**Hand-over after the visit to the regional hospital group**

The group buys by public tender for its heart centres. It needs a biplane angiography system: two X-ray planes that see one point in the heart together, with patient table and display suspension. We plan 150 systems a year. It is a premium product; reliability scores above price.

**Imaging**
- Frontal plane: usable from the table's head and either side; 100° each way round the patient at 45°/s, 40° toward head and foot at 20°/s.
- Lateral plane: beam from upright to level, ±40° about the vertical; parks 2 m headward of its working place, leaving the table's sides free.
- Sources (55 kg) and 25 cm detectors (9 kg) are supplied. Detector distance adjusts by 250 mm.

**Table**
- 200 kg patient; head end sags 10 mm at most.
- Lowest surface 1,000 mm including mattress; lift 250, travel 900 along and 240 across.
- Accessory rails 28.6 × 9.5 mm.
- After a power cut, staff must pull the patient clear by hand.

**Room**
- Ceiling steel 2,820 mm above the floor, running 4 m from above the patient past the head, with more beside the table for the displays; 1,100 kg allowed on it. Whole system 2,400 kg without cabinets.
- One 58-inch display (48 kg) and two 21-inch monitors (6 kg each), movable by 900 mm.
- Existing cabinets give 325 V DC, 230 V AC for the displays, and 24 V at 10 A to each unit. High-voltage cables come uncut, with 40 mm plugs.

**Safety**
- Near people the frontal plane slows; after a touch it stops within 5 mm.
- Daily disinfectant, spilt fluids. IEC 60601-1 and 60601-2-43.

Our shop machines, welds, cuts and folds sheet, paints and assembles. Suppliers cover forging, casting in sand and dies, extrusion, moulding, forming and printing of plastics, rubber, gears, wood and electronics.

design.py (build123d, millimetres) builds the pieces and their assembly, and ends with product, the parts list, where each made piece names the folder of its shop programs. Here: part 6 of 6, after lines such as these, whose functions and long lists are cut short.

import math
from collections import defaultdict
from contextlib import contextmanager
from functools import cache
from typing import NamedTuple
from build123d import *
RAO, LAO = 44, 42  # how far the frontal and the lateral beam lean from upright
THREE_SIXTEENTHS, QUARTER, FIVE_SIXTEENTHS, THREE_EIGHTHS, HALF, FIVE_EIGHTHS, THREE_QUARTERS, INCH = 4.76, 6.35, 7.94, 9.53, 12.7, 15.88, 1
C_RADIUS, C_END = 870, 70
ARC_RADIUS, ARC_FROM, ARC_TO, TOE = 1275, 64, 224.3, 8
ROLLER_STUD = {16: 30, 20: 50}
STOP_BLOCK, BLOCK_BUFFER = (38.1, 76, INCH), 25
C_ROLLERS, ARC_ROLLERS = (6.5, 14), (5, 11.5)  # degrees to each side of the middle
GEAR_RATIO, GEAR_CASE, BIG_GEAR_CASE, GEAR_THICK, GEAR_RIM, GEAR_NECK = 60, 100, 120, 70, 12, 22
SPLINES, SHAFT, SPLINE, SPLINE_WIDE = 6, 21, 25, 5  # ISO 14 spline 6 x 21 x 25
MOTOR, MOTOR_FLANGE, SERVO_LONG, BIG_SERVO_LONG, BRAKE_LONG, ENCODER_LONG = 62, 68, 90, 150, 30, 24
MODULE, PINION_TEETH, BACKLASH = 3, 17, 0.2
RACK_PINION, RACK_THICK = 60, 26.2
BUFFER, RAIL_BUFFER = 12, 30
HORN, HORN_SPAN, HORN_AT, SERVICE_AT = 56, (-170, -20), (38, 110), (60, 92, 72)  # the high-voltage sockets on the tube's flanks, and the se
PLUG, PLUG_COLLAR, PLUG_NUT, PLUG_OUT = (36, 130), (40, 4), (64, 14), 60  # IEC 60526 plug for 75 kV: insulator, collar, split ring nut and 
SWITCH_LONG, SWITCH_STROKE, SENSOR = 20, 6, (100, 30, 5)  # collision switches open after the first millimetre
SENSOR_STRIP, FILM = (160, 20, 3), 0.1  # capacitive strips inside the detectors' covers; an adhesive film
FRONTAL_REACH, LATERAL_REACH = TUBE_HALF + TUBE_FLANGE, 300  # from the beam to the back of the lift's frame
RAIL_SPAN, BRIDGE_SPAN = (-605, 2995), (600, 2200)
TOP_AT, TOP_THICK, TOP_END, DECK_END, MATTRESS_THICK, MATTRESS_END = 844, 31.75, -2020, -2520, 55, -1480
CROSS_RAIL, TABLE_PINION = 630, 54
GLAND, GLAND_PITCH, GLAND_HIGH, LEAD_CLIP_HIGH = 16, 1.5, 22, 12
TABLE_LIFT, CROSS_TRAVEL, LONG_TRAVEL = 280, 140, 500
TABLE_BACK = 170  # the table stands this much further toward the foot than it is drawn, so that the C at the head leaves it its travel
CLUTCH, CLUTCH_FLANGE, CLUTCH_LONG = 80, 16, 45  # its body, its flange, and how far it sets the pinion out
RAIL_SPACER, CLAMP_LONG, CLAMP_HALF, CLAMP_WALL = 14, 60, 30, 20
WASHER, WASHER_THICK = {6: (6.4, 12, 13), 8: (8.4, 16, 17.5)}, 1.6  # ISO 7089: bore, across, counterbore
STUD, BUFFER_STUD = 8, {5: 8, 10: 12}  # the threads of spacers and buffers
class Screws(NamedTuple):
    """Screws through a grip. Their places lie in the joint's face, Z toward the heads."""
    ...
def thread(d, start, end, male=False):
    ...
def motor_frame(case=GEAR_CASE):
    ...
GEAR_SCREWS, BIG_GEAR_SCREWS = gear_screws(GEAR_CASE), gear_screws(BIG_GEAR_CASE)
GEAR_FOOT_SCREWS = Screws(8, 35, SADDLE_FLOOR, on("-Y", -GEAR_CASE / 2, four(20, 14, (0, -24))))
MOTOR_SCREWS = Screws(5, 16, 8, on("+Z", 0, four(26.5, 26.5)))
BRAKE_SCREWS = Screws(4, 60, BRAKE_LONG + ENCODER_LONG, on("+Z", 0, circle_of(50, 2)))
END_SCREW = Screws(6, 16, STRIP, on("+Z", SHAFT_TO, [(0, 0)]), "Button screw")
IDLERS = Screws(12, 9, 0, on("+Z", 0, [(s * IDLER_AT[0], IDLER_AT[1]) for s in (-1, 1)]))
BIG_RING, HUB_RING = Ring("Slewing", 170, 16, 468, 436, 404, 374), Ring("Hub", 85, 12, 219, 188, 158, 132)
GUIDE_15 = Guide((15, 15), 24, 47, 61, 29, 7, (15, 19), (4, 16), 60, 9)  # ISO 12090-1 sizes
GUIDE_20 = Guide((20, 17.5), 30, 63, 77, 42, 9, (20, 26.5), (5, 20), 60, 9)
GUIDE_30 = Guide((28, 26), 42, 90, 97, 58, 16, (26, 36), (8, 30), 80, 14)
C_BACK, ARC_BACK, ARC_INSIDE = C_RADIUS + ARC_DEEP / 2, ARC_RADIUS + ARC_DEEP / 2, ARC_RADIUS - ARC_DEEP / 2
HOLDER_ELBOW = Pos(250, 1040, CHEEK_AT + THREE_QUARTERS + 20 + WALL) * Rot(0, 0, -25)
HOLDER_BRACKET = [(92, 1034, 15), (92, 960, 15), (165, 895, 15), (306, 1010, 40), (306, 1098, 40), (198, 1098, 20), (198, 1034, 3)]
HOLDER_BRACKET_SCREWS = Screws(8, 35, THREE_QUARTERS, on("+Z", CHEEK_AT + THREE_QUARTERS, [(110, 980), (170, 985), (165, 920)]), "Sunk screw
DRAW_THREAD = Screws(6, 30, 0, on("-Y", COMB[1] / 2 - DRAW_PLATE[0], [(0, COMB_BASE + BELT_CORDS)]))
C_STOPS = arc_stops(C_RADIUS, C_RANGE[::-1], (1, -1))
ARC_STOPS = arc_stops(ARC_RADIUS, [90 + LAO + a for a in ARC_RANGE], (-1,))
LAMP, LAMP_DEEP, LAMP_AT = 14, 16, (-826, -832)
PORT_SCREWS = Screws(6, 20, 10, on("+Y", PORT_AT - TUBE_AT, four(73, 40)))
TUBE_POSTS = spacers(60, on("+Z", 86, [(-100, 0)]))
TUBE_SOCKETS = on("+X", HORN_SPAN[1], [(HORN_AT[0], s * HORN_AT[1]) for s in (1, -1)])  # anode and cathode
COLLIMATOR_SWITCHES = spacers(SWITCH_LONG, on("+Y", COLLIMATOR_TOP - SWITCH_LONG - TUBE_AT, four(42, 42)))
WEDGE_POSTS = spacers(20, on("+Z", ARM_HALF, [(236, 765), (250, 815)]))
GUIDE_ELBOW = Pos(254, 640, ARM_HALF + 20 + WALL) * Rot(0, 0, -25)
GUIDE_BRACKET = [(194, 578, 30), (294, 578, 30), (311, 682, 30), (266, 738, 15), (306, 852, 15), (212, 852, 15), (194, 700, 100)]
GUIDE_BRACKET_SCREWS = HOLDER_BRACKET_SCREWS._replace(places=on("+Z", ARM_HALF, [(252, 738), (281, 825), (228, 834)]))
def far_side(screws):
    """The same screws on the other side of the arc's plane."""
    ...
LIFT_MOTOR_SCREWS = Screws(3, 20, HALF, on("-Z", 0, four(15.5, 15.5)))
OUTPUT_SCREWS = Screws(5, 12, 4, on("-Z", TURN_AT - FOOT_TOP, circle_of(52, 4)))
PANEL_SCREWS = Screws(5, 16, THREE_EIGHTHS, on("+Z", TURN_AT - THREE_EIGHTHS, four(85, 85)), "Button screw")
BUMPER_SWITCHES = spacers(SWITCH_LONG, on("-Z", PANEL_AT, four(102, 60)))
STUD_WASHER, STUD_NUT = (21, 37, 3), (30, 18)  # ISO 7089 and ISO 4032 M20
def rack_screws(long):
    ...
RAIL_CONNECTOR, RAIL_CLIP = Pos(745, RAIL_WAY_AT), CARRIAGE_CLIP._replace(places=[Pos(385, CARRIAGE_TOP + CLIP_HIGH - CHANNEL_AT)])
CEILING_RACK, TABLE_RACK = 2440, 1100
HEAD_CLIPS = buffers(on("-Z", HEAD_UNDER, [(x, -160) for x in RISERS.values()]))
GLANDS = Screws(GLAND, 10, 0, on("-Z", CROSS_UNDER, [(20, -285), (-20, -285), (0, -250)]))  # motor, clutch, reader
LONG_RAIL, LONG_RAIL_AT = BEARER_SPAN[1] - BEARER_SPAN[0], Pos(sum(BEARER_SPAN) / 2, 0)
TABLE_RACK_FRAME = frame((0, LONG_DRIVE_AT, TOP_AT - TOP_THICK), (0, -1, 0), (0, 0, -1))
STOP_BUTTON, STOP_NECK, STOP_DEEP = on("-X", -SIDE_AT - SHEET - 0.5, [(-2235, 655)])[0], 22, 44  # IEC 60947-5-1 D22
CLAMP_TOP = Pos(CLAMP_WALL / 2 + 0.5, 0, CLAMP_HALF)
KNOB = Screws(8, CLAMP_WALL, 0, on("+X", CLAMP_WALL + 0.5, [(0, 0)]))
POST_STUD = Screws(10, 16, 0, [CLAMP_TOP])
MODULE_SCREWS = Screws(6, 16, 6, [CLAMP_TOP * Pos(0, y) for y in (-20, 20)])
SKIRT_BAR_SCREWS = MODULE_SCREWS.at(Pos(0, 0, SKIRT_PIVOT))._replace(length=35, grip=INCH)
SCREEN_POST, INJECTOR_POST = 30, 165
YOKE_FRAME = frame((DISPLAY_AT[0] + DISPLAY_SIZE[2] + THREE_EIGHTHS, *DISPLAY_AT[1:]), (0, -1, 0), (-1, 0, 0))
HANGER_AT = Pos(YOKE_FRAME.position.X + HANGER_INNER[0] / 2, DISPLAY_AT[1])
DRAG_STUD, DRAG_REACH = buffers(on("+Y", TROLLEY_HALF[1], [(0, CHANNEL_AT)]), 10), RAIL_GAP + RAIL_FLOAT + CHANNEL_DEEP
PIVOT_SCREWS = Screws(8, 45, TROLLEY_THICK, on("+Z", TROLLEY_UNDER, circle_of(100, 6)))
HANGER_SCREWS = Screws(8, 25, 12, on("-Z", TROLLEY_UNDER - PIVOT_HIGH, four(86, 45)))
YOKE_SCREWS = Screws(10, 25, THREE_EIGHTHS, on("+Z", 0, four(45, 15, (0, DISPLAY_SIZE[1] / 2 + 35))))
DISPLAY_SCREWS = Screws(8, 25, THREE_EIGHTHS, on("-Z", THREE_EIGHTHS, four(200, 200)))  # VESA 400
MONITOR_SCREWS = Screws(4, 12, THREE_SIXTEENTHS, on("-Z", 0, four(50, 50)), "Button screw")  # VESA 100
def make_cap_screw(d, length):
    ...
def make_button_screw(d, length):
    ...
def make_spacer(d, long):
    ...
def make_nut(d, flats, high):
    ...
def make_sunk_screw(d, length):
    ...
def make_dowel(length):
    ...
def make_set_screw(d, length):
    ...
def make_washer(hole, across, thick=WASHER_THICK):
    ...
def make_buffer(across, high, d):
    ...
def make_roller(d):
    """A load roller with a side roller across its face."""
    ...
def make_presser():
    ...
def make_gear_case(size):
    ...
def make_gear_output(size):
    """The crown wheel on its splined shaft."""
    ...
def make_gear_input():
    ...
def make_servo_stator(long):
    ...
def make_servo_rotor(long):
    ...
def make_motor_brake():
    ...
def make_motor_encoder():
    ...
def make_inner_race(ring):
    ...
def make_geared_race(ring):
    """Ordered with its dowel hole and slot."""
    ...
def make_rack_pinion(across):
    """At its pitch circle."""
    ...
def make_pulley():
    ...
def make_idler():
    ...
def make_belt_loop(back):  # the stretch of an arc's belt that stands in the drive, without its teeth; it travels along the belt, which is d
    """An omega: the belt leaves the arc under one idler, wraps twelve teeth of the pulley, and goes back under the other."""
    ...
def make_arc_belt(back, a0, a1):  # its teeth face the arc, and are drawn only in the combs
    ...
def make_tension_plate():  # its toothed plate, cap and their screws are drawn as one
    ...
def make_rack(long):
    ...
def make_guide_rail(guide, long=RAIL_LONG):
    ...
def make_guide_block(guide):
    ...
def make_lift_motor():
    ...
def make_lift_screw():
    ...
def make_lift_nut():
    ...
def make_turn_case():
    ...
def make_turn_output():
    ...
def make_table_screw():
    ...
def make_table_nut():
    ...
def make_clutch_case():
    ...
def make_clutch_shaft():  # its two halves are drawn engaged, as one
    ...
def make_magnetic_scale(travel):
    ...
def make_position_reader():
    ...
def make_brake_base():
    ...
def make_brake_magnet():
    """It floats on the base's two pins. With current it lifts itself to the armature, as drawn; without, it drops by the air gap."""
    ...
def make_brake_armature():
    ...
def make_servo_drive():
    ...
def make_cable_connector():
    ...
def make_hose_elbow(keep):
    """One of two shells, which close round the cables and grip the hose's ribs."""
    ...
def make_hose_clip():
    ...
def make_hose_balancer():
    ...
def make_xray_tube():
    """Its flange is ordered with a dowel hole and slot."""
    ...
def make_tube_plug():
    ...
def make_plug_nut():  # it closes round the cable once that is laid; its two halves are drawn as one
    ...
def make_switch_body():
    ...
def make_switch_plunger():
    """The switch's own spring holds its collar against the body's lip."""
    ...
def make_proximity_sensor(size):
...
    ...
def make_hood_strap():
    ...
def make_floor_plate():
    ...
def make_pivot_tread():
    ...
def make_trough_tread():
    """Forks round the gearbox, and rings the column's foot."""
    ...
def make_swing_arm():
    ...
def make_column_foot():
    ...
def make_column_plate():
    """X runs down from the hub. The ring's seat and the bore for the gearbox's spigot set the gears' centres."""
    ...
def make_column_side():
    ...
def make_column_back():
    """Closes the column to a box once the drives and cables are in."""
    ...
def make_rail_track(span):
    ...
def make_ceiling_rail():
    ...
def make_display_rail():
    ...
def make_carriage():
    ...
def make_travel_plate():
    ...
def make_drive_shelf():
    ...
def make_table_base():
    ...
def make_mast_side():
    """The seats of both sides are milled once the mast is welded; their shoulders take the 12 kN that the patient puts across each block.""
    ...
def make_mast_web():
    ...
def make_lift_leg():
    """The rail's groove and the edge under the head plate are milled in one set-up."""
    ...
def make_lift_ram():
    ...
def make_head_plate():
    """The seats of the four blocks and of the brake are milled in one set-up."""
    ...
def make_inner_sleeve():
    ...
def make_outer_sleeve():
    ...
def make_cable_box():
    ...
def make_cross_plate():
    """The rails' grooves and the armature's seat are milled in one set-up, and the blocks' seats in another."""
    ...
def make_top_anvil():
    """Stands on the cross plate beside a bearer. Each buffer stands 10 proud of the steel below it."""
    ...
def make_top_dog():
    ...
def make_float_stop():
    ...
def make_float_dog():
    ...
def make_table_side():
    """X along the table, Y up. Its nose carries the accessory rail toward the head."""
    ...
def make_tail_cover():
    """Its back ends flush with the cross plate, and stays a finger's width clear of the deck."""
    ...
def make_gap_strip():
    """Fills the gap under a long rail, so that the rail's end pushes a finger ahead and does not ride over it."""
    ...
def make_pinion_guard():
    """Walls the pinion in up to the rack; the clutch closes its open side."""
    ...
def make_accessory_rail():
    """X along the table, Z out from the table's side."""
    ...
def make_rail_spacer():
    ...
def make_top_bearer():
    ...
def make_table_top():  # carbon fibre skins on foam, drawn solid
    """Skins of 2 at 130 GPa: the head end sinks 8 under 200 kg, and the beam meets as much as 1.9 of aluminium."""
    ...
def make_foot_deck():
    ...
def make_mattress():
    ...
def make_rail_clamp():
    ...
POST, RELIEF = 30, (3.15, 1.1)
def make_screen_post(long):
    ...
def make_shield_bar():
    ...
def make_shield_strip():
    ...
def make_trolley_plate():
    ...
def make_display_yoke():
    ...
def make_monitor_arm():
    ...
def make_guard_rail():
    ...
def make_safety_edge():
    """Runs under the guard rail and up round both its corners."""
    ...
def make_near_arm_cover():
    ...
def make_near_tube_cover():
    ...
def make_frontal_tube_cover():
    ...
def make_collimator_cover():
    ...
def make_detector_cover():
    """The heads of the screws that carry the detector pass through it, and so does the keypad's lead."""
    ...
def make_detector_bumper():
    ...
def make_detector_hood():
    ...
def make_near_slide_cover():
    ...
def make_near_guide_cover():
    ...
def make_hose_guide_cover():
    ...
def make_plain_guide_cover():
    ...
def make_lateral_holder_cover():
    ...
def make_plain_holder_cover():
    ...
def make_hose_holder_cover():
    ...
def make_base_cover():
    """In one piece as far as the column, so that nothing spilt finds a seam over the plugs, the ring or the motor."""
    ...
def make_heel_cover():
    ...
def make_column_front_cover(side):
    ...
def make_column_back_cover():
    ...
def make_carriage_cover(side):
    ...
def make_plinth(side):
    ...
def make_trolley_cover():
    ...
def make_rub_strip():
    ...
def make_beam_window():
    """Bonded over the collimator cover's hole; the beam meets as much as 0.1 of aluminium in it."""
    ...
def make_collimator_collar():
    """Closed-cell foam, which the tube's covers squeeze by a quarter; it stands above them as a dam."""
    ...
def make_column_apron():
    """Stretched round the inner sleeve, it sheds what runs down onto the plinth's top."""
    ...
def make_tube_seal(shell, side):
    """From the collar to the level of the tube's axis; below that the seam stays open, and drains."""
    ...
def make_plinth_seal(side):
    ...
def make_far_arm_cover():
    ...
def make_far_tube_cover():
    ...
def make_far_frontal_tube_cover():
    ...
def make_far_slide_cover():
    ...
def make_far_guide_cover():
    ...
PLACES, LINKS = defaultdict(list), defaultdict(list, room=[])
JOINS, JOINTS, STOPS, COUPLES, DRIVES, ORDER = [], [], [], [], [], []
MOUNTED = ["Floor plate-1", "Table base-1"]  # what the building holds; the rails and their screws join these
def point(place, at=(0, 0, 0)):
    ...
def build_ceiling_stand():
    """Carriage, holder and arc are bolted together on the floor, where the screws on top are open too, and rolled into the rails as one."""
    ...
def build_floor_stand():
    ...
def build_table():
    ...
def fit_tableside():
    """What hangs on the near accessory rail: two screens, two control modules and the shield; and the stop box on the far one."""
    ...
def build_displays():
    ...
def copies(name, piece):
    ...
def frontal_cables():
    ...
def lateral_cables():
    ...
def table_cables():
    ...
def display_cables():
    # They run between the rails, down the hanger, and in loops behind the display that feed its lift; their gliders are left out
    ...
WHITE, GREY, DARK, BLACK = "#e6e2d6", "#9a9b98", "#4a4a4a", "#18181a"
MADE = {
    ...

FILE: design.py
    ("rubber EPDM", DARK + " rubber"): ["Column apron", "Rub strip"],
    ("PP", WHITE + " plastic"): ["Hose cuff"],
    ("ABS V0", WHITE + " plastic"): [
        *(f"{side} {what} cover" for what in ("arm", "tube", "slide", "guide") for side in ("Near", "Far")),
        *(f"{side} {what} cover" for what in ("guide", "holder") for side in ("Hose", "Plain")),
        *(f"{what} cover" for what in ("Base", "Heel", "Frontal tube", "Far frontal tube", "Collimator", "Detector", "Lateral holder", "Column back", "Trolley")),
        *(f"{side} {what} cover" for what in ("column", "carriage") for side in ("Left", "Right")),
        "Detector hood",
        "Detector bumper",
        "Front plinth",
        "Rear plinth",
    ],
    ("FR4", "green plastic"): ["IO board"],
}
STANDARDS = {"Cap screw": "ISO4762", "Button screw": "ISO7380", "Sunk screw": "ISO10642", "Set screw": "ISO4026"}  # each with a locking patch


def bought(name, grams, finish, *threads):
    """threads: sets of screws that go into it, or single threads."""
    listed = [t for each in threads for t in (each.threads() if isinstance(each, Screws) else [each])]
    return {"bought": name, "grams": grams, "finish": finish} | ({"threads": listed} if listed else {})


def stud(d, z0, z1):
    return thread(d, (0, 0, z0), (0, 0, z1), male=True)

def list_pieces():
    gearbox, rack, hanger = "hypoid gearbox 60:1, size 100, 170 N m, taper roller bearings for 12 kN, splined shaft 6 x 21 x 25", "rack and pinion set, module 2", "lifting column, linear actuator with DC motor 24 V 100 W, 2000 N, 320 stroke, self-locking"
    lift, turn, ball_screw = "ball screw actuator 12 x 4, servo 100 W 200 V with brake and encoder", "strain wave actuator 100:1, servo 200 V, hollow shaft, with brake and encoder", "ball screw 25 x 16 with splined hub and safety nut"
    brake, pivot = "electromagnetic linear brake 24 V 8 W, 600 N, floating magnet, free without power", "suspension pivot bearing 224 with friction brake and stop lug"
    drag, switch = "spring-loaded rail brake with rubber pad, 40 N drag, stud M10", "spring plunger with NC switch 24 V, 6 N preload, 6 stroke, stud M5"
    big_gearbox = "hypoid gearbox 60:1, size 120, 300 N m, taper roller bearings for 16 kN, splined shaft 6 x 21 x 25"
    clutch, swivel = "electromagnetic tooth clutch 24 V 20 W, 100 N m, free without power, in flanged housing", "friction swivel 30, 8 N m, stud M10"
    elbow, tube_plug = "two-shell flanged 90 degree elbow for corrugated conduit NW70", "high-voltage cable plug 75 kV, IEC 60526, with split ring nut"
    module, stop_box = "tableside joystick module 24 V, RS-485, with emergency stop button, 2 NC contacts", "emergency stop button in a sealed box, 2 NC contacts"
    frontal_belt, lateral_belt = (f"open timing belt 25 T10, steel cords, {long} m" for long in (2.29, 3.76))
    pieces = {name: {"folder": name.lower().replace(" ", "_"), "material": material, "finish": finish} for (material, finish), names in MADE.items() for name in names}
    pieces["Touch screen post"]["threads"], pieces["Injector screen post"]["threads"] = ([stud(10, -RELIEF[0], -POST_STUD.length), stud(10, long + RELIEF[0], long + POST_STUD.length)] for long in (SCREEN_POST, INJECTOR_POST))
    pieces["Rail clamp"]["threads"] = [t for s in (POST_STUD, MODULE_SCREWS, KNOB._replace(length=CLAMP_WALL - 2)) for t in s.threads()]
    pieces |= {
        "Gear case": bought(gearbox, 2600, GREY + " paint", MOTOR_SCREWS.at(motor_frame()), GEAR_FOOT_SCREWS),
        "Gear output": bought(gearbox, 750, "steel", END_SCREW),
        "Gear input": bought(gearbox, 130, "steel"),
        "Big gear case": bought(big_gearbox, 3600, GREY + " paint", MOTOR_SCREWS.at(motor_frame(BIG_GEAR_CASE))),
        "Big gear output": bought(big_gearbox, 1100, "steel", END_SCREW),
        "Big gear input": bought(big_gearbox, 130, "steel"),
        "Motor brake": bought("spring-applied holding brake 24 V 11 W, 4 N m", 480, "blackened steel"),
        "Motor encoder": bought("absolute multiturn encoder 5 V, hollow shaft 14", 150, BLACK + " plastic"),
        "Pulley": bought("flanged steel timing pulley T10, 25 teeth, 54 wide, splined bore 6 x 21 x 25", 1350, "steel"),
        "Idler": bought("plain idler roller 60 x 54 on ball bearings, shouldered stud M12", 520, "aluminium", stud(IDLERS.d, 0.5, THREE_EIGHTHS)),
        "Frontal arc belt": bought(frontal_belt, 240, "black rubber"),
        "Frontal belt loop": bought(frontal_belt, 35, "black rubber"),
        "Lateral arc belt": bought(lateral_belt, 410, "black rubber"),
        "Lateral belt loop": bought(lateral_belt, 35, "black rubber"),
        "Rack pinion": bought(rack, 560, "steel"),
        "Table pinion": bought(rack, 430, "steel"),
        "Tension plate": bought("steel tension plate for timing belt 25 T10, 8 teeth, thread M6", 190, "zinc steel", DRAW_THREAD),
        "Nut M6": {"bought": "ISO4032 M6"},
        "Forming screw M5x20": bought("thread-forming screw for plastics 5 x 20, socket head", 4, "zinc steel", stud(KNUCKLE_SCREWS.d, 0, -KNUCKLE_SCREWS.length) | {"pitch": -1.8}),
        "Ceiling rack": bought(rack, 19000, "steel"),
        "Table rack": bought(rack, 8000, "steel"),
        "Combined roller": bought("combined roller bearing 80 with adjustable side roller and eccentric collar, stud M16", 1150, "steel", stud(16, 0, ROLLER_STUD[16])),
        "Carriage roller": bought("combined roller bearing 80 with adjustable side roller and eccentric collar, stud M20", 1230, "steel", stud(20, 0, ROLLER_STUD[20])),
        "Pressure roller": bought("spring-loaded side roller 30, 800 N at mid stroke, 4 stroke, stud M20", 560, "steel", stud(20, 0, ROLLER_STUD[20])),
        "Nut M20": {"bought": "ISO4032 M20"},
        "Washer M20": {"bought": "ISO7089 M20"},
        "Nut M5": {"bought": "ISO4032 M5"},
        "Hose balancer": bought("spring balancer 25 N, 1.6 m of wire, flange mounted", 620, BLACK + " plastic"),
        "Lock nut": {"bought": "ISO4035 M16"},
        "Washer M6": {"bought": "ISO7089 M6"},
        "Washer M8": {"bought": "ISO7089 M8"},
        "Dowel 8x20": {"bought": "ISO2338 8x20"},
        "Dowel 8x40": {"bought": "ISO2338 8x40"},
        "Rail buffer": bought("polyurethane buffer 30 x 24, stud M10", 45, BLACK + " plastic", stud(10, 0, -BUFFER_STUD[10])),
        "Block buffer": bought("polyurethane buffer 25 x 25, stud M10", 35, BLACK + " plastic", stud(10, 0, -BUFFER_STUD[10])),
        "Guide buffer": bought("polyurethane buffer 12 x 12, stud M5", 4, BLACK + " plastic", stud(5, 0, -BUFFER_STUD[5])),
        "Guide rail 15": bought("profile guide rail size 15, 570 long", 830, "steel"),
        "Guide block 15": bought("flanged ball guide block size 15", 180, "steel"),
        "Guide rail 20": bought("profile guide rail size 20, 610 long", 1350, "steel"),
        "Long guide rail": bought("profile guide rail size 20, 1550 long", 3430, "steel"),
        "Guide block 20": bought("flanged ball guide block size 20", 400, "steel"),
        "Guide rail 30": bought("profile guide rail size 30, 570 long", 2550, "steel"),
        "Guide block 30": bought("flanged ball guide block size 30", 1090, "steel"),
        "Lift motor": bought(lift, 700, BLACK + " paint", LIFT_MOTOR_SCREWS),
        "Lift screw": bought(lift, 400, "steel"),
        "Lift nut": bought(lift, 290, "steel"),
        "Turn case": bought(turn, 700, BLACK + " paint"),
        "Turn output": bought(turn, 900, "steel", OUTPUT_SCREWS),
        "Table screw": bought(ball_screw, 1900, "steel", thread(6, (-SPLINE / 2 - 12, 0, 38), (-SPLINE / 2, 0, 38))),
        "Table nut": bought(ball_screw, 820, "steel"),
        "Brake base": bought(brake, 170, "zinc steel"),
        "Brake magnet": bought(brake, 450, "zinc steel"),
        "Brake armature": bought(brake, 840, "steel"),
        "Clutch case": bought(clutch, 1700, "zinc steel", GEAR_SCREWS),
        "Clutch shaft": bought(clutch, 800, "steel", END_SCREW.at(Pos(0, 0, CLUTCH_LONG))),
        "Position reader": bought("absolute magnetic linear encoder head 24 V, RS-485", 30, BLACK + " plastic"),
        "Cross scale": bought("self-adhesive absolute magnetic tape 10, 340 long", 20, BLACK + " plastic"),
        "Long scale": bought("self-adhesive absolute magnetic tape 10, 1060 long", 62, BLACK + " plastic"),
        "Table top": bought("radiolucent carbon sandwich patient top with bonded inserts, 200 kg", 12000, "#c4c4c2 plastic", rack_screws(TABLE_RACK).at(TABLE_RACK_FRAME)),
        "Shield strip": bought("lead rubber curtain strip, 0.5 mm Pb to IEC 61331, in a sewn cover with eyelets", 790, "#7482a6 rubber"),
        "Swivel pin": bought(swivel, 70, "stainless steel", stud(POST_STUD.d, 0, -POST_STUD.length)),
        "Swivel head": bought(swivel, 190, "stainless steel", SKIRT_BAR_SCREWS.seen_from(CLAMP_TOP)),
        "Servo drive": bought("two-axis servo drive 325 V DC, 18 A peak, RS-485, quick stop, safe torque off", 350, BLACK + " paint"),
        "X-ray tube": bought("rotating-anode X-ray tube assembly 125 kV, oil cooled", 40000, GREY + " paint", PORT_SCREWS, TUBE_POSTS, far_side(TUBE_POSTS), *(thread(HORN, p.position, point(p, (0, 0, -PLUG_NUT[1] - 4)), male=True) for p in TUBE_SOCKETS)),
        "Tube plug": bought(tube_plug, 280, "steel"),
        "Plug nut": bought(tube_plug, 140, "steel", thread(HORN, (0, 0, -PLUG_NUT[1]), (0, 0, PLUG_COLLAR[1]))),
        "Switch body": bought(switch, 9, "stainless steel", stud(5, 0, -STUD)),
        "Switch plunger": bought(switch, 5, "stainless steel", thread(5, (0, 0, SWITCH_LONG), (0, 0, SWITCH_LONG - 8))),
        "Proximity sensor": bought("flat capacitive proximity sensor 24 V, NC outputs at 100 and 20 mm, self-adhesive", 25, BLACK + " plastic"),
        "Proximity strip": bought("capacitive proximity strip 24 V, NC outputs at 100 and 20 mm, self-adhesive", 18, BLACK + " plastic"),
        "Safety edge": bought("self-adhesive pressure-sensitive safety edge 24 V, NC, ISO 13856-2, 1.55 m", 190, GREY + " rubber"),
        "Display lift drive": bought("DC motor drive 24 V 8 A, RS-485, safe torque off", 300, BLACK + " paint"),
        "Cable gland": bought("cable gland M16 x 1.5 with strain relief, for 4 to 8", 12, GREY + " plastic", stud(GLAND, 0, -GLANDS.length) | {"pitch": GLAND_PITCH}),
        "Lead clip": bought("hinged cable clip with rubber lining, for 5 to 8, stud M5", 6, GREY + " plastic", stud(HEAD_CLIPS.d, 0, -HEAD_CLIPS.length)),
        "Collimator": bought("cardiac collimator 24 V with filters, dose meter and sockets for the guard loops", 15000, DARK + " paint", COLLIMATOR_SWITCHES),
        "Flat detector": bought("flat X-ray detector 24 V, 25 cm diagonal, with sockets for the guard loops", 9000, "aluminium", PANEL_SCREWS, BUMPER_SWITCHES),
        "Scatter grid": bought("anti-scatter grid in carbon cover, 220 square", 450, DARK + " plastic"),
        "Detector keypad": bought("self-adhesive membrane keypad, 3 keys", 4, GREY + " plastic"),
        "Ready lamp": bought("LED panel indicator 24 V, neck M14", 6, "#35e0b0 plastic", stud(LAMP, 0, -LAMP_DEEP)),
        "Lamp nut": bought("panel nut M14 x 1.5", 2, BLACK + " plastic", thread(LAMP, (0, 0, 0), (0, 0, 3))),
        "Stop button": bought("emergency stop button 22 mm, 2 NC contacts", 40, "#c0281e plastic", stud(STOP_NECK, 0, -14)),
        "Button nut": bought("panel nut M22 x 1.5", 3, BLACK + " plastic", thread(STOP_NECK, (0, 0, 0), (0, 0, 5))),
        "Cable connector": bought("modular bulkhead connector IP65 with split frame and flange gasket, four keyed ways", 260, GREY + " paint"),
        "Hose elbow": bought(elbow, 130, WHITE + " plastic"),
        "Elbow shell": bought(elbow, 130, WHITE + " plastic"),
        "Star knob": bought("star knob 50 with stud M8", 45, BLACK + " plastic", stud(8, 0, -CLAMP_WALL - 0.5)),
        "Control module": bought(module, 1300, WHITE + " plastic"),
        "Module stop head": bought(module, 10, "#c0281e plastic"),
        "Stop box": bought(stop_box, 150, WHITE + " plastic"),
        "Box stop head": bought(stop_box, 10, "#c0281e plastic"),
        "Foot switch": bought("three-pedal foot switch 24 V, IPX8", 3000, GREY + " plastic"),
        "Hose clip": bought("hinged clip for corrugated conduit 48, stud M8", 60, GREY + " plastic", stud(RAIL_CLIP.d, 0, -RAIL_CLIP.length)),
        "Drag brake": bought(drag, 130, "zinc steel", stud(DRAG_STUD.d, 0, -DRAG_STUD.length)),
        "Drag pad": bought(drag, 3, "black rubber") | {"material": "rubber"},
        "Pivot inner race": bought(pivot, 2600, "steel", PIVOT_SCREWS),
        "Pivot outer race": bought(pivot, 4700, "steel", HANGER_SCREWS),
        "Hanger outer tube": bought(hanger, 13000, WHITE + " paint"),
        "Hanger inner tube": bought(hanger, 14000, GREY + " paint", YOKE_SCREWS.at(YOKE_FRAME).seen_from(HANGER_AT)),
    }
    for name in ("Frontal nose", "Frontal neck", "Lateral nose", "Lateral neck", "Near plinth", "Far plinth"):
        pieces[name + " seal"] = bought("self-adhesive EPDM sponge strip 4 x 2, cut to length", 1, GREY + " rubber") | {"material": "foam"}
    for size, name, long, grams in (("Servo", "AC servo motor 400 W 200 V, 1.27 N m", SERVO_LONG, 1300), ("Big servo", "AC servo motor 1 kW 200 V, 3.2 N m", BIG_SERVO_LONG, 2900)):
        pieces[size + " stator"], pieces[size + " rotor"] = bought(name, 0.7 * grams, BLACK + " paint", BRAKE_SCREWS.at(Pos(0, 0, long))), bought(name, 0.3 * grams, "steel")
    for ring, inner, outer in ((BIG_RING, 11000, 14000), (HUB_RING, 3800, 6000)):
        name = f"four-point slewing bearing, bore {ring.bore}, {ring.teeth} teeth of module {MODULE}"
        pieces[ring.name + " inner race"], pieces[ring.name + " geared race"] = bought(name, inner, "steel", ring.inner_screws()), bought(name, outer, "steel")
    for piece, name, grams, colour, glass, screws in (
        ("Large display", "58 inch medical display 230 V 300 W, VESA 400", 48000, BLACK, "#221c30", DISPLAY_SCREWS.at(Pos(0, 0, -THREE_EIGHTHS))),
        ("Monitor", "21 inch medical monitor 230 V 45 W, VESA 100", 6000, BLACK, "#3f6fc0", MONITOR_SCREWS),
        ("Touch screen", "12 inch touch screen module 24 V", 2200, WHITE, "#3d4a60", SCREEN_STUD),
        ("Injector screen", "injector touch screen module 24 V", 2400, DARK, "#26282a", SCREEN_STUD),
    ):
        pieces[piece], pieces[piece + " glass"] = bought(name, 0.9 * grams, colour + " plastic", screws), bought(name, 0.1 * grams, glass + " plastic")
    for name in PLACES:
        kind, _, size = name.partition(" M")
        if kind in STANDARDS:
            pieces[name] = {"bought": f"{STANDARDS[kind]} M{size}"}
        elif kind == "Spacer":
            d, long = map(int, size.split("x"))
            pieces[name] = bought(f"hexagon spacer M{size}, male-female", round(0.026 * d * d * long), "zinc steel", stud(d, 0, -STUD), thread(d, (0, 0, long), (0, 0, max(long - 10, 2))))
    return pieces


if __name__ == "__main__":
    build_ceiling_stand()
    build_floor_stand()
    build_table()
    fit_tableside()
    build_displays()

    assembly = Compound(children=[
        *copies("Floor plate", make_floor_plate()),  # Floor plate
        *copies("Swing arm", make_swing_arm()),  # Swing arm
        *copies("Pivot tread", make_pivot_tread()),  # Pivot tread
        *copies("Trough tread", make_trough_tread()),  # Trough tread
        *copies("Column foot", make_column_foot()),  # Column foot
        *copies("Column plate", make_column_plate()),  # Column plate
        *copies("Column side", make_column_side()),  # Column side
        *copies("Column back", make_column_back()),  # Column back
        *copies("Frontal saddle", make_frontal_saddle()),  # Frontal saddle
        *copies("Frontal cheek", make_cheek(C_RADIUS, C_ROLLERS)),  # Frontal cheek
        *copies("Frontal arc", make_frontal_arc()),  # Frontal arc
        *copies("Frontal inner track", make_track(C_RADIUS, -1, -C_END, C_END)),  # Frontal inner track
        *copies("Frontal outer track", make_track(C_RADIUS, 1, -C_END, C_END)),  # Frontal outer track
        *copies("Frontal side track", make_side_track(C_RADIUS, -C_END, C_END, C_STOPS)),  # Frontal side track
        *copies("End wedge", make_end_wedge()),  # End wedge
        *copies("Guide elbow bracket", make_elbow_bracket(GUIDE_BRACKET, GUIDE_BRACKET_SCREWS, GUIDE_ELBOW, WEDGE_POSTS.places)),  # Guide elbow bracket
        *copies("Holder elbow bracket", make_elbow_bracket(HOLDER_BRACKET, HOLDER_BRACKET_SCREWS, HOLDER_ELBOW)),  # Holder elbow bracket
        *copies("Channel guard", make_channel_guard()),  # Channel guard
        *copies("Ceiling rail", make_ceiling_rail()),  # Ceiling rail
        *copies("Ceiling track", make_rail_track(RAIL_SPAN)),  # Ceiling track
        *copies("Carriage", make_carriage()),  # Carriage
        *copies("Travel plate", make_travel_plate()),  # Travel plate
        *copies("Drive shelf", make_drive_shelf()),  # Drive shelf
        *copies("Lateral saddle", make_lateral_saddle()),  # Lateral saddle
        *copies("Lateral cheek", make_cheek(ARC_RADIUS, ARC_ROLLERS)),  # Lateral cheek
        *copies("Lateral arc", make_lateral_arc()),  # Lateral arc
        *copies("Lateral inner track", make_track(ARC_RADIUS, -1, ARC_FROM, ARC_TO)),  # Lateral inner track
        *copies("Lateral outer track", make_track(ARC_RADIUS, 1, ARC_FROM, ARC_TO)),  # Lateral outer track
        *copies("Lateral side track", make_side_track(ARC_RADIUS, ARC_FROM, ARC_TO + TOE)),  # Lateral side track
        *copies("Far side track", make_side_track(ARC_RADIUS, ARC_FROM, ARC_TO + TOE, ARC_STOPS)),  # Far side track
        *copies("Tube arm", make_tube_arm()),  # Tube arm
        *copies("Detector bracket", make_detector_bracket()),  # Detector bracket
        *copies("Arc toe", make_arc_toe()),  # Arc toe
        *copies("Arc end cap", make_arc_end_cap()),  # Arc end cap
        *copies("Hose duct", make_hose_duct()),  # Hose duct
        *copies("Knuckle cap", make_knuckle_cap()),  # Knuckle cap
        *copies("Hose cuff", make_hose_cuff()),  # Hose cuff
        *copies("Hose outlet", make_hose_outlet()),  # Hose outlet
        *copies("Outlet flange", make_outlet_flange()),  # Outlet flange
        *copies("Pinion", make_pinion()),  # Pinion
        *copies("End washer", make_end_washer()),  # End washer
        *copies("Idler plate", make_idler_plate()),  # Idler plate
        *copies("Belt comb", make_belt_comb()),  # Belt comb
        *copies("Belt clamp", make_belt_clamp()),  # Belt clamp
        *copies("Frontal belt anchor", make_belt_anchor(C_BACK)),  # Frontal belt anchor
        *copies("Lateral belt anchor", make_belt_anchor(ARC_BACK)),  # Lateral belt anchor
        *copies("Stop block", make_stop_block()),  # Stop block
        *copies("IO board", make_io_board()),  # IO board
        *copies("Lift frame", make_lift_frame()),  # Lift frame
        *copies("Trim weight", make_trim_weight()),  # Trim weight
        *copies("Lift slide", make_lift_slide()),  # Lift slide
        *copies("Motor mount", make_motor_mount()),  # Motor mount
        *copies("Frontal lift foot", make_lift_foot(FRONTAL_REACH)),  # Frontal lift foot
        *copies("Lateral lift foot", make_lift_foot(LATERAL_REACH)),  # Lateral lift foot
        *copies("Detector plate", make_detector_plate()),  # Detector plate
        *copies("Detector bumper", make_detector_bumper()),  # Detector bumper
        *copies("Hood strap", make_hood_strap()),  # Hood strap
        *copies("Table base", make_table_base()),  # Table base
        *copies("Mast side", make_mast_side()),  # Mast side
        *copies("Mast web", make_mast_web()),  # Mast web
        *copies("Lift leg", make_lift_leg()),  # Lift leg
        *copies("Lift ram", make_lift_ram()),  # Lift ram
        *copies("Head plate", make_head_plate()),  # Head plate
        *copies("Inner sleeve", make_inner_sleeve()),  # Inner sleeve
        *copies("Outer sleeve", make_outer_sleeve()),  # Outer sleeve
        *copies("Cable box", make_cable_box()),  # Cable box
        *copies("Cross plate", make_cross_plate()),  # Cross plate
        *copies("Float stop", make_float_stop()),  # Float stop
        *copies("Float dog", make_float_dog()),  # Float dog
        *copies("Top anvil", make_top_anvil()),  # Top anvil
        *copies("Top dog", make_top_dog()),  # Top dog
        *copies("Table side", make_table_side()),  # Table side
        *copies("Tail cover", make_tail_cover()),  # Tail cover
        *copies("Gap strip", make_gap_strip()),  # Gap strip
        *copies("Pinion guard", make_pinion_guard()),  # Pinion guard
        *copies("Accessory rail", make_accessory_rail()),  # Accessory rail
        *copies("Rail spacer", make_rail_spacer()),  # Rail spacer
        *copies("Top bearer", make_top_bearer()),  # Top bearer
        *copies("Table top", make_table_top()),  # Table top
        *copies("Foot deck", make_foot_deck()),  # Foot deck
        *copies("Mattress", make_mattress()),  # Mattress
        *copies("Rail clamp", make_rail_clamp()),  # Rail clamp
        *copies("Touch screen post", make_screen_post(SCREEN_POST)),  # Touch screen post
        *copies("Injector screen post", make_screen_post(INJECTOR_POST)),  # Injector screen post
        *copies("Shield bar", make_shield_bar()),  # Shield bar
        *copies("Shield strip", make_shield_strip()),  # Shield strip
        *copies("Display rail", make_display_rail()),  # Display rail
        *copies("Display track", make_rail_track(BRIDGE_SPAN)),  # Display track
        *copies("Trolley plate", make_trolley_plate()),  # Trolley plate
        *copies("Display yoke", make_display_yoke()),  # Display yoke
        *copies("Monitor arm", make_monitor_arm()),  # Monitor arm
        *copies("Guard rail", make_guard_rail()),  # Guard rail
        *copies("Base cover", make_base_cover()),  # Base cover
        *copies("Heel cover", make_heel_cover()),  # Heel cover
        *copies("Left column cover", make_column_front_cover(1)),  # Left column cover
        *copies("Right column cover", make_column_front_cover(-1)),  # Right column cover
        *copies("Column back cover", make_column_back_cover()),  # Column back cover
        *copies("Hose holder cover", make_hose_holder_cover()),  # Hose holder cover
        *copies("Plain holder cover", make_plain_holder_cover()),  # Plain holder cover
        *copies("Hose guide cover", make_hose_guide_cover()),  # Hose guide cover
        *copies("Plain guide cover", make_plain_guide_cover()),  # Plain guide cover
        *copies("Frontal tube cover", make_frontal_tube_cover()),  # Frontal tube cover
        *copies("Far frontal tube cover", make_far_frontal_tube_cover()),  # Far frontal tube cover
        *copies("Detector hood", make_detector_hood()),  # Detector hood
        *copies("Detector cover", make_detector_cover()),  # Detector cover
        *copies("Collimator cover", make_collimator_cover()),  # Collimator cover
        *copies("Left carriage cover", make_carriage_cover(1)),  # Left carriage cover
        *copies("Right carriage cover", make_carriage_cover(-1)),  # Right carriage cover
        *copies("Lateral holder cover", make_lateral_holder_cover()),  # Lateral holder cover
        *copies("Near arm cover", make_near_arm_cover()),  # Near arm cover
        *copies("Far arm cover", make_far_arm_cover()),  # Far arm cover
        *copies("Near tube cover", make_near_tube_cover()),  # Near tube cover
        *copies("Far tube cover", make_far_tube_cover()),  # Far tube cover
        *copies("Near guide cover", make_near_guide_cover()),  # Near guide cover
        *copies("Far guide cover", make_far_guide_cover()),  # Far guide cover
        *copies("Near slide cover", make_near_slide_cover()),  # Near slide cover
        *copies("Far slide cover", make_far_slide_cover()),  # Far slide cover
        *copies("Front plinth", make_plinth(1)),  # Front plinth
        *copies("Rear plinth", make_plinth(-1)),  # Rear plinth
        *copies("Trolley cover", make_trolley_cover()),  # Trolley cover
        *copies("Beam window", make_beam_window()),  # Beam window
        *copies("Collimator collar", make_collimator_collar()),  # Collimator collar
        *copies("Column apron", make_column_apron()),  # Column apron
        *copies("Rub strip", make_rub_strip()),  # Rub strip
        *copies("Frontal nose seal", make_tube_seal(make_frontal_tube_cover(), -1)),  # Frontal nose seal
        *copies("Frontal neck seal", make_tube_seal(make_frontal_tube_cover(), 1)),  # Frontal neck seal
        *copies("Lateral nose seal", make_tube_seal(make_near_tube_cover(), 1)),  # Lateral nose seal
        *copies("Lateral neck seal", make_tube_seal(make_near_tube_cover(), -1)),  # Lateral neck seal
        *copies("Near plinth seal", make_plinth_seal(-1)),  # Near plinth seal
        *copies("Far plinth seal", make_plinth_seal(1)),  # Far plinth seal
        *copies("Slewing inner race", make_inner_race(BIG_RING)),  # Slewing inner race
        *copies("Slewing geared race", make_geared_race(BIG_RING)),  # Slewing geared race
        *copies("Hub inner race", make_inner_race(HUB_RING)),  # Hub inner race
        *copies("Hub geared race", make_geared_race(HUB_RING)),  # Hub geared race
        *copies("Gear case", make_gear_case(GEAR_CASE)),  # Gear case
        *copies("Gear output", make_gear_output(GEAR_CASE)),  # Gear output
        *copies("Gear input", make_gear_input()),  # Gear input
        *copies("Big gear case", make_gear_case(BIG_GEAR_CASE)),  # Big gear case
        *copies("Big gear output", make_gear_output(BIG_GEAR_CASE)),  # Big gear output
        *copies("Big gear input", make_gear_input()),  # Big gear input
        *copies("Servo stator", make_servo_stator(SERVO_LONG)),  # Servo stator
        *copies("Servo rotor", make_servo_rotor(SERVO_LONG)),  # Servo rotor
        *copies("Big servo stator", make_servo_stator(BIG_SERVO_LONG)),  # Big servo stator
        *copies("Big servo rotor", make_servo_rotor(BIG_SERVO_LONG)),  # Big servo rotor
        *copies("Motor brake", make_motor_brake()),  # Motor brake
        *copies("Motor encoder", make_motor_encoder()),  # Motor encoder
        *copies("Servo drive", make_servo_drive()),  # Servo drive
        *copies("Display lift drive", make_servo_drive()),  # Display lift drive
        *copies("Pulley", make_pulley()),  # Pulley
        *copies("Idler", make_idler()),  # Idler
        *copies("Frontal belt loop", make_belt_loop(C_BACK)),  # Frontal belt loop
        *copies("Lateral belt loop", make_belt_loop(ARC_BACK)),  # Lateral belt loop
        *copies("Frontal arc belt", make_arc_belt(C_BACK, -C_END, C_END)),  # Frontal arc belt
        *copies("Lateral arc belt", make_arc_belt(ARC_BACK, ARC_FROM, ARC_TO)),  # Lateral arc belt
        *copies("Tension plate", make_tension_plate()),  # Tension plate
        *copies("Rack pinion", make_rack_pinion(RACK_PINION)),  # Rack pinion
        *copies("Table pinion", make_rack_pinion(TABLE_PINION)),  # Table pinion
        *copies("Ceiling rack", make_rack(CEILING_RACK)),  # Ceiling rack
        *copies("Table rack", make_rack(TABLE_RACK)),  # Table rack
        *copies("Combined roller", make_roller(16)),  # Combined roller
        *copies("Carriage roller", make_roller(20)),  # Carriage roller
        *copies("Pressure roller", make_presser()),  # Pressure roller
        *copies("Rail buffer", make_buffer(RAIL_BUFFER, 24, 10)),  # Rail buffer
        *copies("Block buffer", make_buffer(BLOCK_BUFFER, BLOCK_BUFFER, 10)),  # Block buffer
        *copies("Guide buffer", make_buffer(BUFFER, BUFFER, 5)),  # Guide buffer
        *copies("Guide rail 15", make_guide_rail(GUIDE_15)),  # Guide rail 15
        *copies("Guide block 15", make_guide_block(GUIDE_15)),  # Guide block 15
        *copies("Guide rail 20", make_guide_rail(GUIDE_20, CROSS_RAIL)),  # Guide rail 20
        *copies("Long guide rail", make_guide_rail(GUIDE_20, LONG_RAIL)),  # Long guide rail
        *copies("Guide block 20", make_guide_block(GUIDE_20)),  # Guide block 20
        *copies("Guide rail 30", make_guide_rail(GUIDE_30)),  # Guide rail 30
        *copies("Guide block 30", make_guide_block(GUIDE_30)),  # Guide block 30
        *copies("Lift motor", make_lift_motor()),  # Lift motor

        *copies("Lift screw", make_lift_screw()),  # Lift screw
        *copies("Lift nut", make_lift_nut()),  # Lift nut
        *copies("Turn case", make_turn_case()),  # Turn case
        *copies("Turn output", make_turn_output()),  # Turn output
        *copies("Table screw", make_table_screw()),  # Table screw
        *copies("Table nut", make_table_nut()),  # Table nut
        *copies("Brake base", make_brake_base()),  # Brake base
        *copies("Brake magnet", make_brake_magnet()),  # Brake magnet
        *copies("Brake armature", make_brake_armature()),  # Brake armature
        *copies("Clutch case", make_clutch_case()),  # Clutch case
        *copies("Clutch shaft", make_clutch_shaft()),  # Clutch shaft
        *copies("Position reader", make_position_reader()),  # Position reader
        *copies("Cross scale", make_magnetic_scale(CROSS_TRAVEL)),  # Cross scale
        *copies("Long scale", make_magnetic_scale(LONG_TRAVEL)),  # Long scale
        *copies("X-ray tube", make_xray_tube()),  # X-ray tube
        *copies("Collimator", make_collimator()),  # Collimator
        *copies("Tube plug", make_tube_plug()),  # Tube plug
        *copies("Plug nut", make_plug_nut()),  # Plug nut
        *copies("Switch body", make_switch_body()),  # Switch body
        *copies("Switch plunger", make_switch_plunger()),  # Switch plunger
        *copies("Proximity sensor", make_proximity_sensor(SENSOR)),  # Proximity sensor
        *copies("Proximity strip", make_proximity_sensor(SENSOR_STRIP)),  # Proximity strip
        *copies("Safety edge", make_safety_edge()),  # Safety edge
        *copies("Flat detector", make_flat_detector()),  # Flat detector
        *copies("Scatter grid", make_scatter_grid()),  # Scatter grid
        *copies("Detector keypad", make_keypad()),  # Detector keypad
        *copies("Ready lamp", make_panel_fitting(20, 3, LAMP, LAMP_DEEP)),  # Ready lamp
        *copies("Stop button", make_panel_fitting(34, 16, STOP_NECK, STOP_DEEP)),  # Stop button
        *copies("Star knob", make_star_knob()),  # Star knob
        *copies("Swivel pin", make_swivel_pin()),  # Swivel pin
        *copies("Swivel head", make_swivel_head()),  # Swivel head
        *copies("Control module", make_control_module()),  # Control module
        *copies("Module stop head", make_stop_head()),  # Module stop head
        *copies("Stop box", make_stop_box()),  # Stop box
        *copies("Box stop head", make_stop_head()),  # Box stop head
        *copies("Foot switch", make_foot_switch()),  # Foot switch
        *copies("Touch screen", make_touch_screen(TOUCH_SCREEN, TOUCH_TILT, TOUCH_KEYS)),  # Touch screen
        *copies("Touch screen glass", make_glass(*TOUCH_SCREEN)),  # Touch screen glass
        *copies("Injector screen", make_touch_screen(INJECTOR_SCREEN, INJECTOR_TILT, INJECTOR_KEYS)),  # Injector screen
        *copies("Injector screen glass", make_glass(*INJECTOR_SCREEN)),  # Injector screen glass
        *copies("Large display", make_display()),  # Large display
        *copies("Large display glass", make_glass(*DISPLAY)),  # Large display glass
        *copies("Monitor", make_monitor()),  # Monitor
        *copies("Monitor glass", make_glass(*MONITOR)),  # Monitor glass
        *copies("Pivot inner race", make_pivot_inner()),  # Pivot inner race
        *copies("Pivot outer race", make_pivot_outer()),  # Pivot outer race
        *copies("Hanger outer tube", make_hanger_outer()),  # Hanger outer tube
        *copies("Hanger inner tube", make_hanger_inner()),  # Hanger inner tube
        *copies("Drag brake", make_drag_brake()),  # Drag brake
        *copies("Drag pad", make_drag_pad()),  # Drag pad
        *copies("Hose elbow", make_hose_elbow(Keep.TOP)),  # Hose elbow
        *copies("Elbow shell", make_hose_elbow(Keep.BOTTOM)),  # Elbow shell
        *copies("Hose clip", make_hose_clip()),  # Hose clip
        *copies("Hose balancer", make_hose_balancer()),  # Hose balancer
        *copies("Cable connector", make_cable_connector()),  # Cable connector
        *copies("Cable gland", make_cable_gland()),  # Cable gland
        *copies("Lead clip", make_lead_clip()),  # Lead clip
        *copies("Button nut", make_nut(STOP_NECK, 27, 5)),  # Button nut
        *copies("Lock nut", make_nut(16, 24, 8)),  # Lock nut
        *copies("Nut M20", make_nut(20, *STUD_NUT)),  # Nut M20
        *copies("Nut M5", make_nut(5, 8, 4.7)),  # Nut M5
        *copies("Nut M6", make_nut(6, 10, 5.2)),  # Nut M6
        *copies("Lamp nut", make_nut(LAMP, 17, 3)),  # Lamp nut
        *copies("Washer M6", make_washer(*WASHER[6][:2])),  # Washer M6
        *copies("Washer M8", make_washer(*WASHER[8][:2])),  # Washer M8
        *copies("Washer M20", make_washer(*STUD_WASHER)),  # Washer M20
        *copies("Button screw M3x6", make_button_screw(3, 6)),  # Button screw M3x6
        *copies("Button screw M4x10", make_button_screw(4, 10)),  # Button screw M4x10
        *copies("Button screw M4x12", make_button_screw(4, 12)),  # Button screw M4x12
        *copies("Button screw M5x10", make_button_screw(5, 10)),  # Button screw M5x10
        *copies("Button screw M5x12", make_button_screw(5, 12)),  # Button screw M5x12
        *copies("Button screw M5x16", make_button_screw(5, 16)),  # Button screw M5x16
        *copies("Button screw M6x16", make_button_screw(6, 16)),  # Button screw M6x16
        *copies("Button screw M6x20", make_button_screw(6, 20)),  # Button screw M6x20
        *copies("Cap screw M3x20", make_cap_screw(3, 20)),  # Cap screw M3x20
        *copies("Cap screw M4x16", make_cap_screw(4, 16)),  # Cap screw M4x16
        *copies("Cap screw M4x60", make_cap_screw(4, 60)),  # Cap screw M4x60
        *copies("Cap screw M5x12", make_cap_screw(5, 12)),  # Cap screw M5x12
        *copies("Cap screw M5x16", make_cap_screw(5, 16)),  # Cap screw M5x16
        *copies("Cap screw M5x20", make_cap_screw(5, 20)),  # Cap screw M5x20
        *copies("Cap screw M5x25", make_cap_screw(5, 25)),  # Cap screw M5x25
        *copies("Cap screw M5x40", make_cap_screw(5, 40)),  # Cap screw M5x40
        *copies("Cap screw M6x12", make_cap_screw(6, 12)),  # Cap screw M6x12
        *copies("Cap screw M6x16", make_cap_screw(6, 16)),  # Cap screw M6x16
        *copies("Cap screw M6x20", make_cap_screw(6, 20)),  # Cap screw M6x20
        *copies("Cap screw M6x25", make_cap_screw(6, 25)),  # Cap screw M6x25
        *copies("Cap screw M6x30", make_cap_screw(6, 30)),  # Cap screw M6x30
        *copies("Cap screw M6x35", make_cap_screw(6, 35)),  # Cap screw M6x35
        *copies("Cap screw M6x40", make_cap_screw(6, 40)),  # Cap screw M6x40
        *copies("Cap screw M6x70", make_cap_screw(6, 70)),  # Cap screw M6x70
        *copies("Cap screw M8x25", make_cap_screw(8, 25)),  # Cap screw M8x25
        *copies("Cap screw M8x30", make_cap_screw(8, 30)),  # Cap screw M8x30
        *copies("Cap screw M8x35", make_cap_screw(8, 35)),  # Cap screw M8x35
        *copies("Cap screw M8x40", make_cap_screw(8, 40)),  # Cap screw M8x40
        *copies("Cap screw M8x45", make_cap_screw(8, 45)),  # Cap screw M8x45
        *copies("Cap screw M8x70", make_cap_screw(8, 70)),  # Cap screw M8x70
        *copies("Cap screw M8x75", make_cap_screw(8, 75)),  # Cap screw M8x75
        *copies("Cap screw M10x25", make_cap_screw(10, 25)),  # Cap screw M10x25
        *copies("Cap screw M10x30", make_cap_screw(10, 30)),  # Cap screw M10x30
        *copies("Cap screw M10x40", make_cap_screw(10, 40)),  # Cap screw M10x40
        *copies("Cap screw M12x45", make_cap_screw(12, 45)),  # Cap screw M12x45
        *copies("Cap screw M20x70", make_cap_screw(20, 70)),  # Cap screw M20x70
        *copies("Set screw M6x8", make_set_screw(6, 8)),  # Set screw M6x8
        *copies("Set screw M6x12", make_set_screw(6, 12)),  # Set screw M6x12
        *copies("Spacer M3x10", make_spacer(3, 10)),  # Spacer M3x10
        *copies("Spacer M5x10", make_spacer(5, 10)),  # Spacer M5x10
        *copies("Spacer M5x20", make_spacer(5, 20)),  # Spacer M5x20
        *copies("Spacer M5x60", make_spacer(5, 60)),  # Spacer M5x60
        *copies("Spacer M5x120", make_spacer(5, 120)),  # Spacer M5x120
        *copies("Spacer M5x160", make_spacer(5, 160)),  # Spacer M5x160
        *copies("Sunk screw M12x130", make_sunk_screw(12, 130)),  # Sunk screw M12x130
        *copies("Sunk screw M6x20", make_sunk_screw(6, 20)),  # Sunk screw M6x20
        *copies("Sunk screw M6x25", make_sunk_screw(6, 25)),  # Sunk screw M6x25
        *copies("Forming screw M5x20", make_cap_screw(5, 20)),  # Forming screw M5x20
        *copies("Sunk screw M8x35", make_sunk_screw(8, 35)),  # Sunk screw M8x35
        *copies("Sunk screw M8x40", make_sunk_screw(8, 40)),  # Sunk screw M8x40
        *copies("Dowel 8x20", make_dowel(20)),  # Dowel 8x20
        *copies("Dowel 8x40", make_dowel(40)),  # Dowel 8x40
    ])

    product = {
        "name": "Biplane robotic C-arm angiography system",
        "yearly": 150,
        "pieces": list_pieces(),
        "bodies": LINKS,
        "joins": JOINS,
        "joints": JOINTS,  # each range is the axis's own; the controller keeps stands and table from meeting
        "stops": STOPS,
        "couples": COUPLES,
        "drives": DRIVES,
        "tools": [{"on": "Table top-1", "at": [0, -350 - TABLE_BACK, TOP_AT], "payload_kg": 200}],
        # Supplies, from the cabinets to the bulkhead connectors on the floor plate, a ceiling rail, the table base and a display rail:
        #   325 V DC 16 A drive bus; 230 V AC 4 A for the displays; and a 24 V DC 10 A supply of its own to each bulkhead, of whose 240 W
        #   a stand takes 165 (brakes 45, detector 45, collimator 45, logic and sensors 30), the table 105 (brakes 30, clutch 20,
        #   screens and controls 35, logic and readers 20) and the display lift 100;
        #   for each tube +62.5 kV and -62.5 kV at 1 A, and a service loom (anode stator, coolant, earth, collimator, lamps).
        #   High-voltage cables pass their bulkhead uncut, in a clamping insert, and the loom with its two oil hoses is drawn as one cable
        #   Each supply has its breaker in the cabinet, and each IO board a 4 A fuse. Each bulkhead's shell earths the plate or rail
        #   under it, and each drive's foot the link that carries it; the bonding straps across the joints are left out
        #   Without its split nut a high-voltage plug is 40 across and stiff for 140. It is drawn through the bulkheads' holes (43 and 44), the
        #   rings, the outlet and the arcs; hoses, elbows and knuckle come apart, and the toe and the wedges have open slots.
        # The orange bus (2 x 1.5 mm2 for 325 V, 2 x 1 mm2 for 24 V, earth, the switched brake core, two stop channels with their returns, two torque
        # channels, guard loop, near loop, RS-485, detector fibre) loops through every drive of its stand. The IO board takes 24 V, RS-485 and the
        # stop channels from it, and its release lead feeds the brake core, the torque channels and both loops, and reads the loops.
        # One hybrid lead brings each motor its phases (9 A peak; propeller 18 A), brake and encoder.
        #   Column drives: stand swing, propeller. Carriage drives: arc swivel, ceiling travel. Saddle drives: C slide, arc slide.
        #   Slide drives: detector lift and turn; they pass 24 V, both loops and the fibre on to the detector and its keypad.
        #   From each slide drive a yellow guard cable (6 x 0.25 mm2: 24 V and both loops, out and back) runs through the arc to the
        #   collimator, and another through the strips in the hood or the slide's covers.
        #   Mast drives: table lift and travel; the tableside controls join the bus at the plinth, the foot switch at a control module.
        #   The two position readers tell the controller where the top is, also while it floats.
        #   Trolley drive: the display lift's 24 V motor, 4 A. Its guard loop is the safety edge, and it stops from 20 mm/s within 1 mm.
        # Proximity sensors line all four flanks of each detector and collimator cover, the hood, the slide's covers and the tube's covers.
        #   A body within 100 mm opens the near loop, and the stand slows to 3 degrees a second. From 55, with 20 ms of delay and 1100 - 294 N m
        #   on 77 kg m2, that takes 0.063 rad: 37 mm at the detector, 61 at the tube and 76 at the hood's top.
        #   At 20 mm, or when a bumper or collimator cover is pressed in by 1, the guard loop opens. It is wired to every drive's quick stop:
        #   the stand halts within 1.5 mm, the controller halts the other stand and the table, and all may only back away.
        # Five stop buttons lie in both stop channels: on the tail cover, at the table board's stop plug; on both control modules and the far rail,
        #   through their white leads and the plinth to its remote stop plug; and on the column, at that board. Spare stop plugs are bridged.
        #   Each drops two force-guided relays on all four boards. These open the guard loop, so that the drives brake, and cut the brake core, whose
        #   33 V clamp lets the motor brakes bite in 30 ms. Two more relays take the torque off 0.3 s or more later. On starting, a fifth lifts the
        #   brakes only once the drives hold. The table's float brake and clutch let go too, as with the pan key: the patient is pulled clear by hand.
        "cables": [*frontal_cables(), *lateral_cables(), *table_cables(), *display_cables()],
        "order": ORDER,
        "show": [
            {"move": {"frontal detector lift": 120, "lateral detector lift": 220, "table lift": 90, "table travel": -150, "table float": 40, "display travel": 950}, "seconds": 1},
            {"move": {"propeller": -RAO, "arc slide": 90 - LAO, "table float": 0, "display swivel": -15, "display lift": -80}, "seconds": 1.2},
            {"move": {"C slide": 20, "arc swivel": 12, "frontal detector turn": 90, "lateral detector turn": 90}, "seconds": 0.8},
            {"move": {"C slide": 0, "arc swivel": 0, "table travel": 0}, "seconds": 0.6},
            {"move": {"ceiling travel": 1700}, "seconds": 1},
            {"move": {"propeller": 90 - RAO}, "seconds": 0.8},
            {"move": {"propeller": -90 - RAO}, "seconds": 1.4},
            {"move": {"propeller": -RAO, "stand swing": 30}, "seconds": 1},
        ],
        "carries": [{"on": ["Mattress-1"], "newtons": 2000}],
        "spec": {"grams": 2_125_000},  # an estimate: floor stand 770, ceiling stand 580, table 400, displays 250 and rails 125 kg
        "stands": False,
        "mounted": MOUNTED,
    }
